**Hand-over after customer visit: vertical gel casting stand**

A university teaching laboratory casts its own polyacrylamide slab gels. Students pour them between upright glass plates, and about one in five leaks onto the bench. They want a bench stand that holds the plates upright while the gel sets, about an hour. Other laboratories have asked for the same, so plan on 300 a year at a mid-market price.

What it must do:
- Cast one to four gels at once, 0.8 or 1.5 mm thick. Thickness must be true within 0.1 mm.
- Take the plates they own: 160 mm wide, 140 or 160 mm long, 2.4 mm thick. Their combs need an opening 124 mm wide and 17 mm deep at the top of one plate; radii up to 4 mm in its lower corners clear them.
- Keep the gel at least 120 mm wide all the way down, or the outer lanes are lost.
- Let nothing reach the bench. A throwaway item per gel is acceptable if it is very cheap.
- Let students see the liquid rise and the gel set.
- Stand without rocking, and come level on benches up to 1.5 degrees out in any direction.
- Need no tools, and survive full finger strength on anything that turns.

Limits:
- Footprint 220 x 180 mm. Height 250 mm, for a cold-room shelf.
- Empty stand no more than 1.3 kg.
- 4 to 50 °C, washed in warm water with mild detergent, never autoclaved.

The set should arrive ready to cast one 0.8 mm gel, with enough consumables for the first 20.

Our shop has milling, turning, routing, laser cutting, sheet folding, printing, welding and bonding. Regular suppliers cover mouldings, castings, rubber, glass, springs, fasteners and packaging.

The designer's answer:

## What the gels ask of the stand

A filled mould is a column of water up to 160 mm high. It pushes its plates apart with at most 0.8 kPa mean × 0.16 m × 0.16 m = 20 N. Holding that is easy. Keeping the gap true within 0.1 mm while a student tightens hard is the real load case.

Each mould is two glasses with a spacer down each side. With 2.5 mm glass and 0.1 mm film on each outer face, one 0.8 mm mould is 6.0 mm thick. Four 1.5 mm moulds are 26.8 mm. The clamp must cover both.

## Stopping the leak

| Option | For | Against |
|---|---|---|
| Tape round the edges | cheap | slow, depends on the student |
| Rubber strip under the glass | reusable | needs downward force on every plate; a chipped edge leaks |
| Closed film pouch round each mould | no seal to fit; catches spills | one pouch per gel; some solution wasted |

The pouch wins. It is 170 x 205 mm inside when flat, in 0.1 mm polyethylene. Round one mould it is 164.2 mm wide, so the margins beside the glass take 4.2 × 5.8 × 143 mm = 3.5 ml, on top of a 14 ml gel. The user pours that much more.

## Four gels in one pocket

Two pockets side by side would need more than 2 × 160 = 320 mm, against 220 allowed. So the moulds stand one behind another in a single pocket, 166 mm wide and 46.5 mm deep. An 8 mm pressure plate leaves 38.5 mm for moulds. Four thick ones leave 11.7 mm for loading.

The back wall is the fixed face. A 70 x 40 mm finger gap in its top bares the upper 30 mm of a 140 mm glass, which would otherwise sit 10 mm below the wall's top.

## Squeezing the spacers, not the gel

One central screw would need only one thread. At 170 N it bows plate and glass together over the 124 mm between spacers: 170 × 124³ / (48 × 36.6 × 10⁶ N mm²) = 0.18 mm. That breaks the 0.1 mm limit.

Two screws, 132 mm apart, press over the spacers instead. Their flat tips reach from 63 to 69 mm off centre; the spacers lie from 62 to 80 mm. Cams would need 21 mm of travel between one and four gels, so I use M8 x 1.25 thumb screws. The lead angle is atan(1.25 / (π × 7.19)) = 3.2 degrees, so they hold their setting.

- Finger tight, 150 N mm: with friction 0.25 the effective arm is 1.8 mm, giving about 85 N a screw.
- Full strength, 400 N mm on a wet thread: with friction 0.15 the arm is 1.13 mm, giving about 350 N.

Each screw runs in a front strip cemented to a side wall, 17 mm from the seam. At 350 N the mean bending stress in the seam is 350 × 17 / (150 × 8² / 6) = 3.7 MPa. The peak beside the screw I estimate at 8 MPa. In 6 mm sheet both would be 1.8 times as high, so the strips are 8 mm. They leave a 98 mm window between them. The side wall's seam with the back wall, 21 mm from the screw's line, carries more: 350 × 21 / 1600 + 350 / (150 × 8) = 4.9 MPa.

The pressure plate stands loose, 162 mm wide, with 2 mm of play a side. At 172 mm high it ends 22 mm above the walls, where it is pinched and lifted out.

## Standing still on a bad bench

Four feet rock, so the base is levelled on three: two M8 levelling screws at the front, 170 mm apart, and a fixed rubber foot at the rear centre. The foot is 5 mm high. The farthest front corner is 164 mm from it, so the base touches the bench at atan(5 / 164) = 1.7 degrees. A bull's-eye level sits at the front, in view between the strips.

On three points alone the stand tips when a rear corner is pressed. With one gel it takes about 14 N × 30 / 85 mm = 5 N on the base's corner. So each rear corner has a levelling screw too, run down after levelling until it just touches the bench. The stand can then tip only about a line 10 mm inside the base's edge, and the corner takes about 14 N × 55 / 10 mm = 77 N. On a bench 1.5 degrees out a rear screw must reach 5 + 85 × tan 1.5° = 7.2 mm below the base; it has over 10 mm.

## Sheet, not mouldings

At 300 a year, moulds for five different plates would not pay. Routed cast acrylic is clear and cements well. Polycarbonate is tougher but scratches more easily. Laser cutting is quicker, but its stressed edges can craze under solvent cement. Making everything from 12 mm sheet would bring the stand to about 1.5 kg, over the limit.

| Piece | Material | Process and what it asks |
|---|---|---|
| Base, 8 mm | acrylic, transparent orange | routed, tapped; edges broken 0.5 mm |
| Back wall, 10 mm | clear acrylic | routed; seam edges left square |
| Side walls, 8 mm | clear acrylic | routed; alike on both faces, so one part serves both sides |
| Front strips, 8 mm | clear acrylic | routed, tapped; countersunk on both faces for the same reason |
| Pressure plate, 8 mm | clear acrylic | routed; no sharp edge toward the film |
| Glasses, 2.5 mm | soda-lime glass | cut from stock float sheet, edges polished; radii in the notch |
| Spacers, 0.8 mm | PET | laser-cut from sheet as thick as the gel |
| Spacer placer, 0.5 mm | PET | laser-cut; thinner than a spacer |

Bought: six nylon thumb screws (two 45 mm, four 20 mm), rubber foot, level, and 25 pouches, one of them in use.

The placer is 123 mm wide. Slid down between the spacers before clamping, it pushes back any that have wandered inward.

## Putting it together

1. Rout and tap the plates; polish the free edges.
2. Set the walls and strips on the base round a square block of the pocket's size. Run in cement and leave for a day. The block sets the pocket, whatever the sheet's thickness.
3. Stick on the foot and run in the levelling screws, the rear two short of the bench.
4. Level the base against a reference, then cement the vial with its bubble centred.
5. Stack glass and spacers, slide them into a pouch and lower it in.
6. Add the pressure plate and clamp screws.

## Check against the brief

| Target | Verdict |
|---|---|
| One to four gels, 0.8 or 1.5 mm | met for room: 26.8 mm of moulds in 38.5 mm; the set has spacers for one 0.8 mm gel, and others are extra |
| Their plates and combs | met: 160 mm glass has 3 mm a side; notch 124 x 17 mm with 3 mm radii |
| Thickness within 0.1 mm | to be tested; estimated narrowing 0.06 mm at full strength, if the holder itself doesn't flex; that flex and the spacer sheet's tolerance must be added in before release |
| Gel at least 120 mm wide | met after using the placer: 123 mm |
| Nothing on the bench | to be tested on the pouch seams |
| Gel visible | met: clear plate and 98 mm window; the inner two of four gels are seen through the outer ones |
| No rocking | met: levelled on three points; with the rear screws run down, a rear corner takes about 77 N |
| Level to 1.5 degrees | met: 1.7 degrees in the worst direction |
| No tools | met: all six screws have knurled heads, and the plate lifts out by hand |
| Full finger strength | to be tested at the strip seams, the side walls' rear seams and a jammed levelling screw |
| 220 x 180 x 250 mm | met: 190 x 164 mm with a clamp screw about to leave its strip; 215 mm to the pouch's mouth |
| 1.3 kg | met: 899 cm³ × 1.19 g/cm³ plus fittings = 1.09 kg |
| 4 to 50 °C, detergent | met by the materials, as acrylic serves to about 80 °C; creep of the clamped seams at 50 °C is to be tested |
| First 20 gels | met: 25 pouches |
| Mid-market price | not costed; stand and pouch both need quotes, and the pouch must prove very cheap |

Weak spots:
- Until the rear screws touch the bench, about 5 N on a rear corner tips the stand. Press the glass home in the middle, and level last. Run the rear screws up before levelling again; run down too far, they lift the foot and the stand can rock. Whether students can set them each time is still to be asked of the laboratory.
- Glass pushed fully to one side puts one screw tip 2 mm past its spacer's inner edge. Centre the mould before clamping. This stays open: work out the narrowing there, and set both screws 2 mm farther out if it passes 0.1 mm.
- Going from one gel to four takes about 17 turns a screw.
- Ethanol crazes acrylic, so the stand must not be wiped with it.
- Nylon screws swell if left soaking. Dry them after washing.

design.py (build123d, millimetres) builds the pieces and their assembly, and ends with product, the parts list, where each made piece names the folder of its shop programs. Its other words: bodies: what moves as one, the first standing still; joins: how the copies of a body hold; joints: a tree, each at 0 in the pose drawn; after: joints that move first; holds_by: the pair that keeps a setting, or hand, or load; loose: taken away before the rest moves; flexible: thin and springy; stops: copies that meet at the end of a range; order: each copy with the way it comes from, and how far; show: about six seconds of the product at work; comes_out: pulls right out; bends: pressed aside as the other moves; yearly: how many are made in a year; spec: the ratings, loads, sizes and flows of such a product; turn: leaves its place by turning.

FILE: design.py
"""Vertical gel casting stand: a cemented acrylic holder that clamps glass plates in a pouch."""
from math import atan, cos, degrees, pi

from build123d import *


# Base
BASE_W, BASE_D, BASE_T = 190, 145, 8
BASE_R = 2
EDGE = 0.5  # broken edges
FOOT_D, FOOT_H = 20, 5  # rear foot: broad against rocking, and high enough for 1.7 degrees of levelling in any direction
FOOT_TREAD_D = 16.8
FOOT_INSET = 11
LEVELLER_INSET = 10

# Holder
HOLDER_Y = -3
WALL_H = 150
POCKET_W = 166  # walls and strips are cemented round a square block of the pocket's size, whatever the sheet's thickness
BACK_T = 10
GAP_W, GAP_H = 70, 40  # finger gap in the back wall, down past the comb notch of glass 140 long
GAP_R, GAP_LIP_R = 10, 3
SIDE_W, SIDE_T = 55, 8
STRIP_W = 34
STRIP_T = 8
PLATE_W, PLATE_H, PLATE_T = 162, 172, 8  # 2 of play a side, so that it doesn't wedge on its way in
PLATE_R = 1.5
PLATE_FOOT_R = 5  # leads the plate in between the side walls

# Thumb screws, moulded nylon
THREAD, PITCH = 8, 1.25  # ISO 261 M8, tapped straight through the sheet and so one diameter deep
CLAMP_L, LEVELLER_L = 45, 20
HEAD_D, HEAD_H = 16, 5
COLLAR_D, COLLAR_H = 12, 6
HEAD_R, TIP_CHAMFER = 1, 1
RUN_OUT = PITCH
COUNTERSINK = 8.6

# Bull's-eye level
VIAL_D, VIAL_H = 14, 8
WINDOW_D, WINDOW_H = 13, 3.5
VIAL_Y = -35
RING_D, RING_W, RING_DEPTH = 7, 0.6, 0.3
BUBBLE_D, BUBBLE_H = 5, 1.5

GLASS_W, GLASS_H = 160, 160  # the longer size, which ends 12 below the pressure plate and leaves its top free to pinch
GLASS_T = 2.5
GLASS_R = 1
SPACER_W, SPACER_T = 18, 0.8  # as wide as the glass's ears, and so under the whole tip of a clamp screw
SPACER_TAB = 12  # stands above the glass
SPACER_L = GLASS_H + SPACER_TAB
NOTCH_W, NOTCH_H, NOTCH_R = GLASS_W - 2 * SPACER_W, 17, 3
PLACER_W, PLACER_L = NOTCH_W - 1, 215  # reaches out of the pouch's mouth
PLACER_T = 0.5  # thinner than a spacer
PLACER_R = 3

# Pouches, one to a sandwich
FILM = 0.1
POUCH_W, POUCH_L = 170, 205  # inside, laid flat
MOUTH_WAVE, MOUTH_WAVES = 3, 4
LAYER_T = 8 * 2 * FILM  # eight spare pouches
PACK_AT = (-50, -176)
PACK_LAYERS = ((-4, -9, 1), (-3, 0, 0), (3, 8, -2))  # x, y and degrees

# Places
FLOOR_Z = FOOT_H + BASE_T
MID_Z = FLOOR_Z + WALL_H / 2
HOLDER_W = POCKET_W + 2 * SIDE_T
FRONT_Y = HOLDER_Y - (SIDE_W + BACK_T) / 2
BACK_Y = FRONT_Y + SIDE_W  # the fixed clamping face
STRIP_Y = FRONT_Y + EDGE + STRIP_T  # inner face; the seam lies behind the side wall's broken edge
SANDWICH_T = 2 * GLASS_T + SPACER_T
POUCH_OPEN_W, POUCH_H = POUCH_W - SANDWICH_T, POUCH_L - SANDWICH_T / 2  # the same film, round the sandwich
STACK_T = SANDWICH_T + 2 * FILM
STACK_Y = BACK_Y - STACK_T / 2
SEAT_Z = FLOOR_Z + FILM
GLASS_Z = SEAT_Z + GLASS_H / 2
SPACER_X = (GLASS_W - SPACER_W) / 2
TIP_Y = BACK_Y - STACK_T - PLATE_T
STROKE = TIP_Y - STRIP_Y
CLAMP_X = (POCKET_W - STRIP_W) / 2
LEVELLER_X, LEVELLER_Y = BASE_W / 2 - LEVELLER_INSET, LEVELLER_INSET - BASE_D / 2
LEVELLERS = [(s * LEVELLER_X, y) for y in (LEVELLER_Y, -LEVELLER_Y) for s in (-1, 1)]  # the rear two only steady the levelled stand
ON_FLOOR = (Align.CENTER, Align.CENTER, Align.MIN)


def rims(piece):
    """The edges round a piece's upper face and round its lower face."""
    rows = piece.edges().group_by(Axis.Z)
    return rows[-1], rows[0]


def top_and_side(piece):
    """The top edge and the free upright edge of a wall, on both faces; the seams stay square."""
    return [rim.sort_by(axis)[-1] for rim in rims(piece) for axis in (Axis.X, Axis.Y)]


def make_base():
    with BuildPart() as base:
        with BuildSketch():
            RectangleRounded(BASE_W, BASE_D, BASE_R)
        extrude(amount=BASE_T)
        chamfer(rims(base)[0] + rims(base)[1], EDGE)
        with Locations(*[(x, y, BASE_T) for x, y in LEVELLERS]):
            CounterSinkHole(THREAD / 2, COUNTERSINK / 2, counter_sink_angle=90)
    return base.part


def make_back_wall():
    with BuildPart() as wall:
        with BuildSketch() as outline:
            Rectangle(HOLDER_W, WALL_H)
            with Locations((0, WALL_H / 2)):
                RectangleRounded(GAP_W, 2 * GAP_H, GAP_R, mode=Mode.SUBTRACT)
            fillet(outline.vertices().group_by(Axis.Y)[-1].sort_by(Axis.X)[1:3], GAP_LIP_R)
        extrude(amount=BACK_T)
        outer, inner = (rim.sort_by(Axis.Y) for rim in rims(wall))
        chamfer(outer[1:] + inner[3:], EDGE)  # the foot and the two upright seams stay square
    return wall.part


def make_side_wall():
    with BuildPart() as wall:
        Box(SIDE_W, WALL_H, SIDE_T, align=ON_FLOOR)
        chamfer(top_and_side(wall), EDGE)
    return wall.part


def make_front_strip():
    with BuildPart() as strip:
        Box(STRIP_W, WALL_H, STRIP_T, align=ON_FLOOR)
        chamfer(top_and_side(strip), EDGE)
        with Locations(Plane.XY.offset(STRIP_T), -Plane.XY):  # either face may be the front
            CounterSinkHole(THREAD / 2, COUNTERSINK / 2, counter_sink_angle=90)
    return strip.part


def make_pressure_plate():
    with BuildPart() as plate:
        with BuildSketch() as outline:
            Rectangle(PLATE_W, PLATE_H)
            fillet(outline.vertices().group_by(Axis.Y)[0], PLATE_FOOT_R)
            fillet(outline.vertices().group_by(Axis.Y)[-1], PLATE_R)
        extrude(amount=PLATE_T)
        chamfer(rims(plate)[0] + rims(plate)[1], EDGE)
    return plate.part


def thumb_screw(length):
    """Knurled head on a collar; the origin is under the collar and the shank points down."""
    with BuildPart() as screw:
        with Locations((0, 0, -length)):
            Cylinder(THREAD / 2, length, align=ON_FLOOR)
        chamfer(screw.edges().sort_by(Axis.Z)[0], TIP_CHAMFER)
        Cylinder(COLLAR_D / 2, COLLAR_H, align=ON_FLOOR)
        with Locations((0, 0, COLLAR_H)):
            Cylinder(HEAD_D / 2, HEAD_H, align=ON_FLOOR)
        fillet(screw.edges().filter_by(GeomType.CIRCLE).group_by(SortBy.RADIUS)[-1], HEAD_R)
    return screw.part


def make_clamp_screw():
    return thumb_screw(CLAMP_L)


def make_levelling_screw():
    return thumb_screw(LEVELLER_L)


def make_plain_glass():
    with BuildPart() as glass:
        with BuildSketch():
            RectangleRounded(GLASS_W, GLASS_H, GLASS_R)
        extrude(amount=GLASS_T)
    return glass.part


def make_notched_glass():
    with BuildPart() as glass:
        with BuildSketch() as outline:
            Rectangle(GLASS_W, GLASS_H)
            with Locations((0, GLASS_H / 2)):
                RectangleRounded(NOTCH_W, 2 * NOTCH_H, NOTCH_R, mode=Mode.SUBTRACT)
            rows = outline.vertices().group_by(Axis.Y)
            fillet(rows[0] + rows[-1], GLASS_R)
        extrude(amount=GLASS_T)
    return glass.part


def make_spacer():
    with BuildPart() as spacer:
        with BuildSketch():
            RectangleRounded(SPACER_W, SPACER_L, GLASS_R)
        extrude(amount=SPACER_T)
    return spacer.part


def make_spacer_placer():
    with BuildPart() as placer:
        with BuildSketch():
            RectangleRounded(PLACER_W, PLACER_L, PLACER_R)
        extrude(amount=PLACER_T)
    return placer.part


def pouch_section(z, width, depth, wave):
    """A level section of the pouch, whose long sides gape in ripples."""
    steps = 4 * MOUTH_WAVES
    ripple = [(width * (i / steps - 0.5), depth / 2 + wave * (1 - cos(i * pi / 2)) / 2) for i in range(steps + 1)]
    with BuildSketch(Plane.XY.offset(z)) as section:
        with BuildLine():
            front = Spline([(x, -y) for x, y in ripple], tangents=[(1, 0), (1, 0)])
            back = Spline(ripple, tangents=[(1, 0), (1, 0)])
            Line(front @ 0, back @ 0)
            Line(front @ 1, back @ 1)
        make_face()
    return section.sketch


def make_pouch():
    # The film is drawn square round the sandwich, without the two tucks under its corners
    shoulder = PLATE_H + 1
    with BuildPart() as pouch:
        for skin, mode in ((FILM, Mode.ADD), (0, Mode.SUBTRACT)):
            width, depth = POUCH_OPEN_W + 2 * skin, SANDWICH_T + 2 * skin
            with Locations((0, 0, FILM - skin)):
                Box(width, depth, shoulder - FILM + skin, align=ON_FLOOR, mode=mode)
            loft([pouch_section(shoulder, width, depth, 0), pouch_section(POUCH_H, width, depth, MOUTH_WAVE)], mode=mode)
    return pouch.part


def make_pouch_pack():
    # The spare pouches, as three fanned layers of eight
    with BuildPart() as pack:
        with Locations([Location((x, y, i * LAYER_T), turn) for i, (x, y, turn) in enumerate(PACK_LAYERS)]):
            Box(POUCH_L, POUCH_W, LAYER_T, align=ON_FLOOR)
    return pack.part


def make_level():
    with BuildPart() as level:
        Cylinder(VIAL_D / 2, VIAL_H - WINDOW_H, align=ON_FLOOR)
        Cylinder(WINDOW_D / 2, VIAL_H, align=ON_FLOOR)
        fillet(rims(level)[0], 1)
        with Locations((0, 0, VIAL_H - WINDOW_H / 2)):
            Cylinder(BUBBLE_D / 2, BUBBLE_H, mode=Mode.SUBTRACT)
        with BuildSketch(Plane.XY.offset(VIAL_H)):  # the ring that the bubble is read by
            Circle(RING_D / 2)
            Circle(RING_D / 2 - RING_W, mode=Mode.SUBTRACT)
        extrude(amount=-RING_DEPTH, mode=Mode.SUBTRACT)
    return level.part


def make_foot():
    with BuildPart() as foot:
        Cone(FOOT_TREAD_D / 2, FOOT_D / 2, FOOT_H, align=(Align.CENTER, Align.CENTER, Align.MAX))
    return foot.part


def upright(x, y, z, thickness, x_dir):
    """Stands a flat piece on its foot, with its middle at x, y, z and its own x along `x_dir`."""
    return Plane((x, y, z), x_dir=x_dir, z_dir=Vector(x_dir).cross(Vector(UP))).location * Pos(0, 0, -thickness / 2)


LEFT, RIGHT, FRONT, BACK, UP = (-1, 0, 0), (1, 0, 0), (0, -1, 0), (0, 1, 0), (0, 0, 1)

if __name__ == "__main__":
    side, strip, spacer = make_side_wall(), make_front_strip(), make_spacer()
    clamp, leveller = make_clamp_screw(), make_levelling_screw()
    assembly = Compound(children=[
        Location((0, 0, FOOT_H)) * make_base(),  # Base-1
        upright(0, BACK_Y + BACK_T / 2, MID_Z, BACK_T, LEFT) * make_back_wall(),  # Back wall-1
        *[upright(s * (POCKET_W + SIDE_T) / 2, BACK_Y - SIDE_W / 2, MID_Z, SIDE_T, FRONT) * side for s in (-1, 1)],  # Side wall
        *[upright(s * CLAMP_X, STRIP_Y - STRIP_T / 2, MID_Z, STRIP_T, (-s, 0, 0)) * strip for s in (-1, 1)],  # Front strip
        upright(0, TIP_Y + PLATE_T / 2, FLOOR_Z + PLATE_H / 2, PLATE_T, LEFT) * make_pressure_plate(),  # Pressure plate-1
        *[Location((s * CLAMP_X, TIP_Y - CLAMP_L, MID_Z), (90, 0, 0)) * clamp for s in (-1, 1)],  # Clamp screw
        *[Location((x, y, LEVELLER_L)) * leveller for x, y in LEVELLERS],  # Levelling screw
        Location((0, BASE_D / 2 - FOOT_INSET, FOOT_H)) * make_foot(),  # Foot-1
        Location((0, VIAL_Y, FLOOR_Z)) * make_level(),  # Level-1
        Location((0, STACK_Y, FLOOR_Z)) * make_pouch(),  # Pouch-1
        upright(0, STACK_Y + (SPACER_T + GLASS_T) / 2, GLASS_Z, GLASS_T, RIGHT) * make_notched_glass(),  # Notched glass-1
        *[upright(s * SPACER_X, STACK_Y, SEAT_Z + SPACER_L / 2, SPACER_T, RIGHT) * spacer for s in (-1, 1)],  # Spacer
        upright(0, STACK_Y - (SPACER_T + GLASS_T) / 2, GLASS_Z, GLASS_T, RIGHT) * make_plain_glass(),  # Plain glass-1
        Location((*PACK_AT, 0)) * make_pouch_pack(),  # Pouch pack-1
        Location((*PACK_AT, len(PACK_LAYERS) * LAYER_T), 90) * make_spacer_placer(),  # Spacer placer-1
    ])

TURN = 360 / PITCH  # degrees a millimetre
FULL_THRUST = 350  # newtons from 0.4 N m on a wet clamp screw; finger tight is about 85
SLACK = 5  # four turns, room for loading
LEAN = round(degrees(atan(SLACK / (WALL_H / 2 + THREAD / 2))), 1)  # of the plate, onto the tips of the slack screws
LIFT = POUCH_L + 5  # clear of the pouch's mouth
STACKING = 30  # the plain glass, off the spacers
LOOSE = {"left clamp": -SLACK * TURN, "right clamp": -SLACK * TURN}
PLATE_OUT = {**LOOSE, "plate.slide": LIFT}
SANDWICH = ["Notched glass-1", "Spacer-1", "Spacer-2", "Plain glass-1"]
CLAMP_GRIP = [-CLAMP_X, TIP_Y - CLAMP_L - COLLAR_H - HEAD_H / 2, MID_Z]
PLATE_GRIP = [0, TIP_Y + PLATE_T / 2, FLOOR_Z + PLATE_H - 4]
GLASS_GRIP = [0, STACK_Y - (SPACER_T + GLASS_T) / 2, SEAT_Z + GLASS_H - 6]
SPACER_GRIP = [-SPACER_X, STACK_Y, SEAT_Z + SPACER_L - 4]  # the tab is pinched through the soft film
POUCH_GRIP = [-SPACER_X, STACK_Y, SEAT_Z + GLASS_H - 4]  # both glasses, over a spacer and above the walls


def male(length):
    return [{"male": True, "d": THREAD, "pitch": PITCH, "from": [0, 0, -length], "to": [0, 0, -RUN_OUT]}]


def female(x, y, depth):
    return {"male": False, "d": THREAD, "pitch": PITCH, "from": [x, y, 0], "to": [x, y, depth]}


product = {
    "name": "Vertical gel casting stand",
    "yearly": 300,
    "pieces": {
        "Base": {"folder": "base", "material": "acrylic", "finish": "#ff7300 clear plastic",
                 "threads": [female(x, y, BASE_T) for x, y in LEVELLERS]},
        "Back wall": {"folder": "back_wall", "material": "acrylic", "finish": "clear"},
        "Side wall": {"folder": "side_wall", "material": "acrylic", "finish": "clear"},
        "Front strip": {"folder": "front_strip", "material": "acrylic", "finish": "clear", "threads": [female(0, 0, STRIP_T)]},
        "Pressure plate": {"folder": "pressure_plate", "material": "acrylic", "finish": "clear"},
        **{name: {"bought": f"nylon knurled thumb screw with collar M{THREAD}x{length}", "material": "PA6", "finish": "#f6f1de plastic",
                  "grams": grams, "threads": male(length)}
           for name, length, grams in (("Clamp screw", CLAMP_L, 4.5), ("Levelling screw", LEVELLER_L, 3))},
        "Spacer placer": {"folder": "spacer_placer", "material": "PET", "finish": "clear"},
        "Plain glass": {"folder": "plain_glass", "material": "soda-lime glass", "finish": "clear"},
        "Notched glass": {"folder": "notched_glass", "material": "soda-lime glass", "finish": "clear"},
        "Spacer": {"folder": "spacer", "material": "PET", "finish": "clear"},
        "Foot": {"bought": f"FOOT {FOOT_D}x{FOOT_H}", "finish": "clear"},
        "Level": {"bought": f"bull's-eye spirit level {VIAL_D} x {VIAL_H}", "material": "acrylic", "finish": "clear", "grams": 1.3},
        "Pouch": {"bought": f"polyethylene pouch {POUCH_W} x {POUCH_L}, film {FILM}", "material": "LDPE", "finish": "clear",
                  "grams": 6.4, "flexible": True},
        "Pouch pack": {"bought": f"pack of 24 polyethylene pouches {POUCH_W} x {POUCH_L}", "material": "LDPE", "finish": "clear",
                       "grams": 155},
    },
    "bodies": {
        "stand": ["Base-1"],
        "left clamp": ["Clamp screw-1"], "right clamp": ["Clamp screw-2"],
        "left leveller": ["Levelling screw-1"], "right leveller": ["Levelling screw-2"],
        "left rear leveller": ["Levelling screw-3"], "right rear leveller": ["Levelling screw-4"],
        "plate": ["Pressure plate-1"],
        "pouch": ["Pouch-1"],
        "spares": ["Pouch pack-1"], "placer": ["Spacer placer-1"],
        **{copy.lower(): [copy] for copy in SANDWICH},
    },
    "joins": [  # solvent cement; the foot is self-adhesive
        *[[wall, "Base-1", "glue"] for wall in ("Back wall-1", "Side wall-1", "Side wall-2", "Front strip-1", "Front strip-2")],
        *[[f"Side wall-{n}", other, "glue"] for n in (1, 2) for other in ("Back wall-1", f"Front strip-{n}")],
        ["Level-1", "Base-1", "glue"], ["Foot-1", "Base-1", "glue"],
    ],
    "joints": [
        # 0 is tight on one sandwich; with the pocket empty a screw goes 3 further
        *[{"name": f"{hand} clamp", "type": "screw", "on": "stand", "moves": f"{hand} clamp", "at": [s * CLAMP_X, STRIP_Y, MID_Z],
           "axis": BACK, "pitch": PITCH, "range": [-(STROKE + STRIP_T) * TURN, 0], "comes_out": True}
          for hand, s in (("left", -1), ("right", 1))],
        *[{"name": f"{hand} leveller", "type": "screw", "on": "stand", "moves": f"{hand} leveller", "at": [x, y, FLOOR_Z],
           "axis": [0, 0, -1], "pitch": PITCH, "range": [-FLOOR_Z * TURN, (LEVELLER_L - FLOOR_Z - RUN_OUT) * TURN], "comes_out": True}
          for hand, (x, y) in zip(("left", "right", "left rear", "right rear"), LEVELLERS)],
        # The plate stands loose: with the screws slack it leans on their tips or lifts out, and they push it upright again.
        {"name": "plate", "type": "turn-slide", "on": "stand", "moves": "plate", "at": [0, TIP_Y + EDGE, FLOOR_Z], "axis": UP, "about": RIGHT,
         "range": {"slide": [0, LIFT], "turn": [0, LEAN]}, "after": LOOSE, "loose": True, "holds_by": ["Clamp screw-1", "Pressure plate-1"]},
        {"name": "load", "type": "slide", "on": "stand", "moves": "pouch", "at": [0, STACK_Y, FLOOR_Z], "axis": UP,
         "range": [0, LIFT], "after": PLATE_OUT, "loose": True},
        # Spacers and plain glass are stacked on the notched glass, which carries them into the pouch.
        {"name": "notched glass-1", "type": "slide", "on": "pouch", "moves": "notched glass-1", "at": [0, STACK_Y, GLASS_Z], "axis": UP,
         "range": [0, LIFT], "after": LOOSE, "loose": True},
        *[{"name": spacer, "type": "slide", "on": "notched glass-1", "moves": spacer, "at": [s * SPACER_X, STACK_Y, GLASS_Z], "axis": UP,
           "range": [0, LIFT], "after": PLATE_OUT, "loose": True} for spacer, s in (("spacer-1", -1), ("spacer-2", 1))],
        {"name": "plain glass-1", "type": "slide", "on": "notched glass-1", "moves": "plain glass-1", "at": [0, STACK_Y, GLASS_Z], "axis": FRONT,
         "range": [0, STACKING], "after": {**LOOSE, "notched glass-1": LIFT}, "loose": True},
        # The pack lies loose on the bench and the placer on the pack; neither touches the stand
        {"name": "spares", "type": "slide", "on": "stand", "moves": "spares", "at": [*PACK_AT, 0], "axis": UP,
         "range": [0, 50], "loose": True},
        {"name": "placer", "type": "slide", "on": "spares", "moves": "placer", "at": [*PACK_AT, 0], "axis": UP,
         "range": [0, 50], "loose": True},
    ],
    "stops": [
        {"joint": "plate.turn", "at": 0, "between": ["Pressure plate-1", "Pouch-1"]},
        {"joint": "plate.turn", "at": LEAN, "between": ["Pressure plate-1", "Clamp screw-1"]},
        {"joint": "left clamp", "at": 0, "between": ["Clamp screw-1", "Pressure plate-1"]},
        {"joint": "right clamp", "at": 0, "between": ["Clamp screw-2", "Pressure plate-1"]},
    ],
    "bends": [["Pouch-1", "Pressure plate-1"]],  # the rising plate brushes the pouch's mouth aside
    "order": [
        {"put": ["Base-1"]},
        {"put": ["Back wall-1"], "from": UP, "travel": 20},
        {"put": ["Side wall-1", "Side wall-2"], "from": UP, "travel": WALL_H + 5},
        {"put": ["Front strip-1", "Front strip-2"], "from": FRONT, "travel": 50},
        {"put": ["Foot-1"], "from": [0, 0, -1], "travel": 10},
        {"put": [f"Levelling screw-{n}" for n in (1, 2, 3, 4)], "from": UP, "travel": LEVELLER_L + 5},
        {"put": ["Level-1"], "from": UP, "travel": 20},
        {"group": "sandwich", "steps": [
            {"put": ["Notched glass-1"]},
            {"put": ["Spacer-1", "Spacer-2"], "from": FRONT, "travel": 10},
            {"put": ["Plain glass-1"], "from": FRONT, "travel": 10}]},
        {"group": "loaded pouch", "steps": [{"put": ["Pouch-1"]}, {"put": ["@sandwich"], "from": UP, "travel": LIFT}]},
        {"put": ["@loaded pouch"], "from": UP, "travel": WALL_H + 5},
        {"put": ["Pressure plate-1"], "path": [[0, -10, 0], [0, 0, LIFT]]},
        {"put": ["Clamp screw-1", "Clamp screw-2"], "from": FRONT, "travel": CLAMP_L + 5},
        *[{"put": [spare], "from": UP, "travel": 20} for spare in ("Pouch pack-1", "Spacer placer-1")],
    ],
    "show": [
        {"move": LOOSE, "seconds": 1},
        {"move": {"plate.slide": LIFT}, "seconds": 0.8},
        {"move": {"load": WALL_H}, "seconds": 0.9},
        {"move": {"load": 0}, "seconds": 0.9},
        {"move": {"plate.slide": 0}, "seconds": 0.8},
        {"move": {"left clamp": 0, "right clamp": 0}, "seconds": 1},
        {"move": {"left leveller": -180, "right leveller": -90}, "seconds": 0.8},
    ],
    "spec": {
        "size": [None, None, FLOOR_Z + POUCH_H],
        "wetted": ["Pouch-1", *SANDWICH], "meets": ["water"], "range_c": [4, 50],
        "loads": [{"on": copy, "newtons": FULL_THRUST, "way": way, "at": [s * CLAMP_X, y, MID_Z]} for n, s in ((1, -1), (2, 1))
                  for copy, way, y in ((f"Front strip-{n}", FRONT, STRIP_Y), ("Back wall-1", BACK, BACK_Y))],
        "acts": [
            {"act": "loosen clamp screw", "joint": "left clamp", "from": 0, "to": -SLACK * TURN, "grip": "Clamp screw-1", "at": CLAMP_GRIP,
             "hold": "Base-1", "by": [["Clamp screw-1", "Front strip-1"], ["Clamp screw-1", "Pressure plate-1"]],
             "curve": [[0, 110], [-45, 50], [-120, 5], [-SLACK * TURN, 5]], "source": "worked"},
            {"act": "lift the pressure plate out", "joint": "plate.slide", "from": 0, "to": LIFT, "grip": "Pressure plate-1", "at": PLATE_GRIP,
             "hold": "Base-1", "by": [["Pressure plate-1", "Pouch-1"]], "curve": [[0, 2.6], [LIFT, 2.6]], "source": "worked"},
            {"act": "lift the pouch out by its glass", "joint": "load", "from": 0, "to": LIFT, "grip": "Pouch-1", "at": POUCH_GRIP,
             "hold": "Base-1", "by": [["Pouch-1", "Back wall-1"]], "curve": [[0, 3.1], [LIFT, 3.1]], "source": "worked"},
            {"act": "lay the plain glass on the spacers", "joint": "plain glass-1", "from": STACKING, "to": 0, "grip": "Plain glass-1",
             "at": GLASS_GRIP, "hold": "Notched glass-1", "by": ["its weight, as the stack lies on the bench"],
             "curve": [[STACKING, -1.6], [0, -1.6]], "source": "worked"},
            {"act": "slide the stacked glasses into the pouch", "joint": "notched glass-1", "from": LIFT, "to": 0, "grip": "Notched glass-1",
             "at": POUCH_GRIP, "hold": "Pouch-1", "by": [["Notched glass-1", "Pouch-1"], "cling of the film"],
             "curve": [[LIFT, -3.1], [0, -2.6]], "source": "worked"},
            {"act": "lower the loaded pouch in", "joint": "load", "from": LIFT, "to": 0, "grip": "Pouch-1", "at": POUCH_GRIP,
             "hold": "Base-1", "by": [["Pouch-1", "Back wall-1"]], "curve": [[LIFT, -3.1], [0, -3.1]], "source": "worked"},
            {"act": "push a spacer home by its tab", "joint": "spacer-1", "from": 10, "to": 0, "grip": "Spacer-1", "at": SPACER_GRIP,
             "hold": "Base-1", "by": [["Spacer-1", "Plain glass-1"], "friction under the leaning glass"],
             "curve": [[10, 0.5], [0, 0.5]], "source": "worked"},
            {"act": "lower the pressure plate in", "joint": "plate.slide", "from": LIFT, "to": 0, "grip": "Pressure plate-1", "at": PLATE_GRIP,
             "hold": "Base-1", "by": [["Pressure plate-1", "Pouch-1"]], "curve": [[LIFT, -2.6], [0, -2.6]], "source": "worked"},
            {"act": "slide the placer between the spacers", "mate": "spacer placer", "from": 0, "to": GLASS_H, "grip": "Spacer placer-1",
             "hold": "Base-1", "by": ["rubbing on glass and spacers"], "curve": [[0, -0.2], [GLASS_H, 0.5]], "source": "worked"},
            {"act": "draw the placer out", "mate": "spacer placer", "from": 0, "to": POUCH_H, "grip": "Spacer placer-1",
             "hold": "Base-1", "by": ["rubbing on glass and spacers"], "curve": [[0, 0.9], [GLASS_H, 0.2], [POUCH_H, 0.2]], "source": "worked"},
            {"act": "tighten clamp screw", "joint": "left clamp", "from": -SLACK * TURN, "to": 0, "grip": "Clamp screw-1", "at": CLAMP_GRIP,
             "hold": "Base-1", "by": [["Clamp screw-1", "Front strip-1"], ["Clamp screw-1", "Pressure plate-1"]],
             "curve": [[-SLACK * TURN, 5], [-120, 6], [-45, 70], [0, 150]], "source": "worked"},
            {"act": "turn a levelling screw", "joint": "left leveller", "from": 0, "to": 2 * 360, "grip": "Levelling screw-1",
             "at": [-LEVELLER_X, LEVELLER_Y, LEVELLER_L + COLLAR_H + HEAD_H / 2], "hold": "Base-1",
             "by": [["Levelling screw-1", "Base-1"], "friction of the tip under the stand's weight"],
             "curve": [[0, 10], [20, 8], [2 * 360, 8]], "source": "worked"},
        ],
    },
}
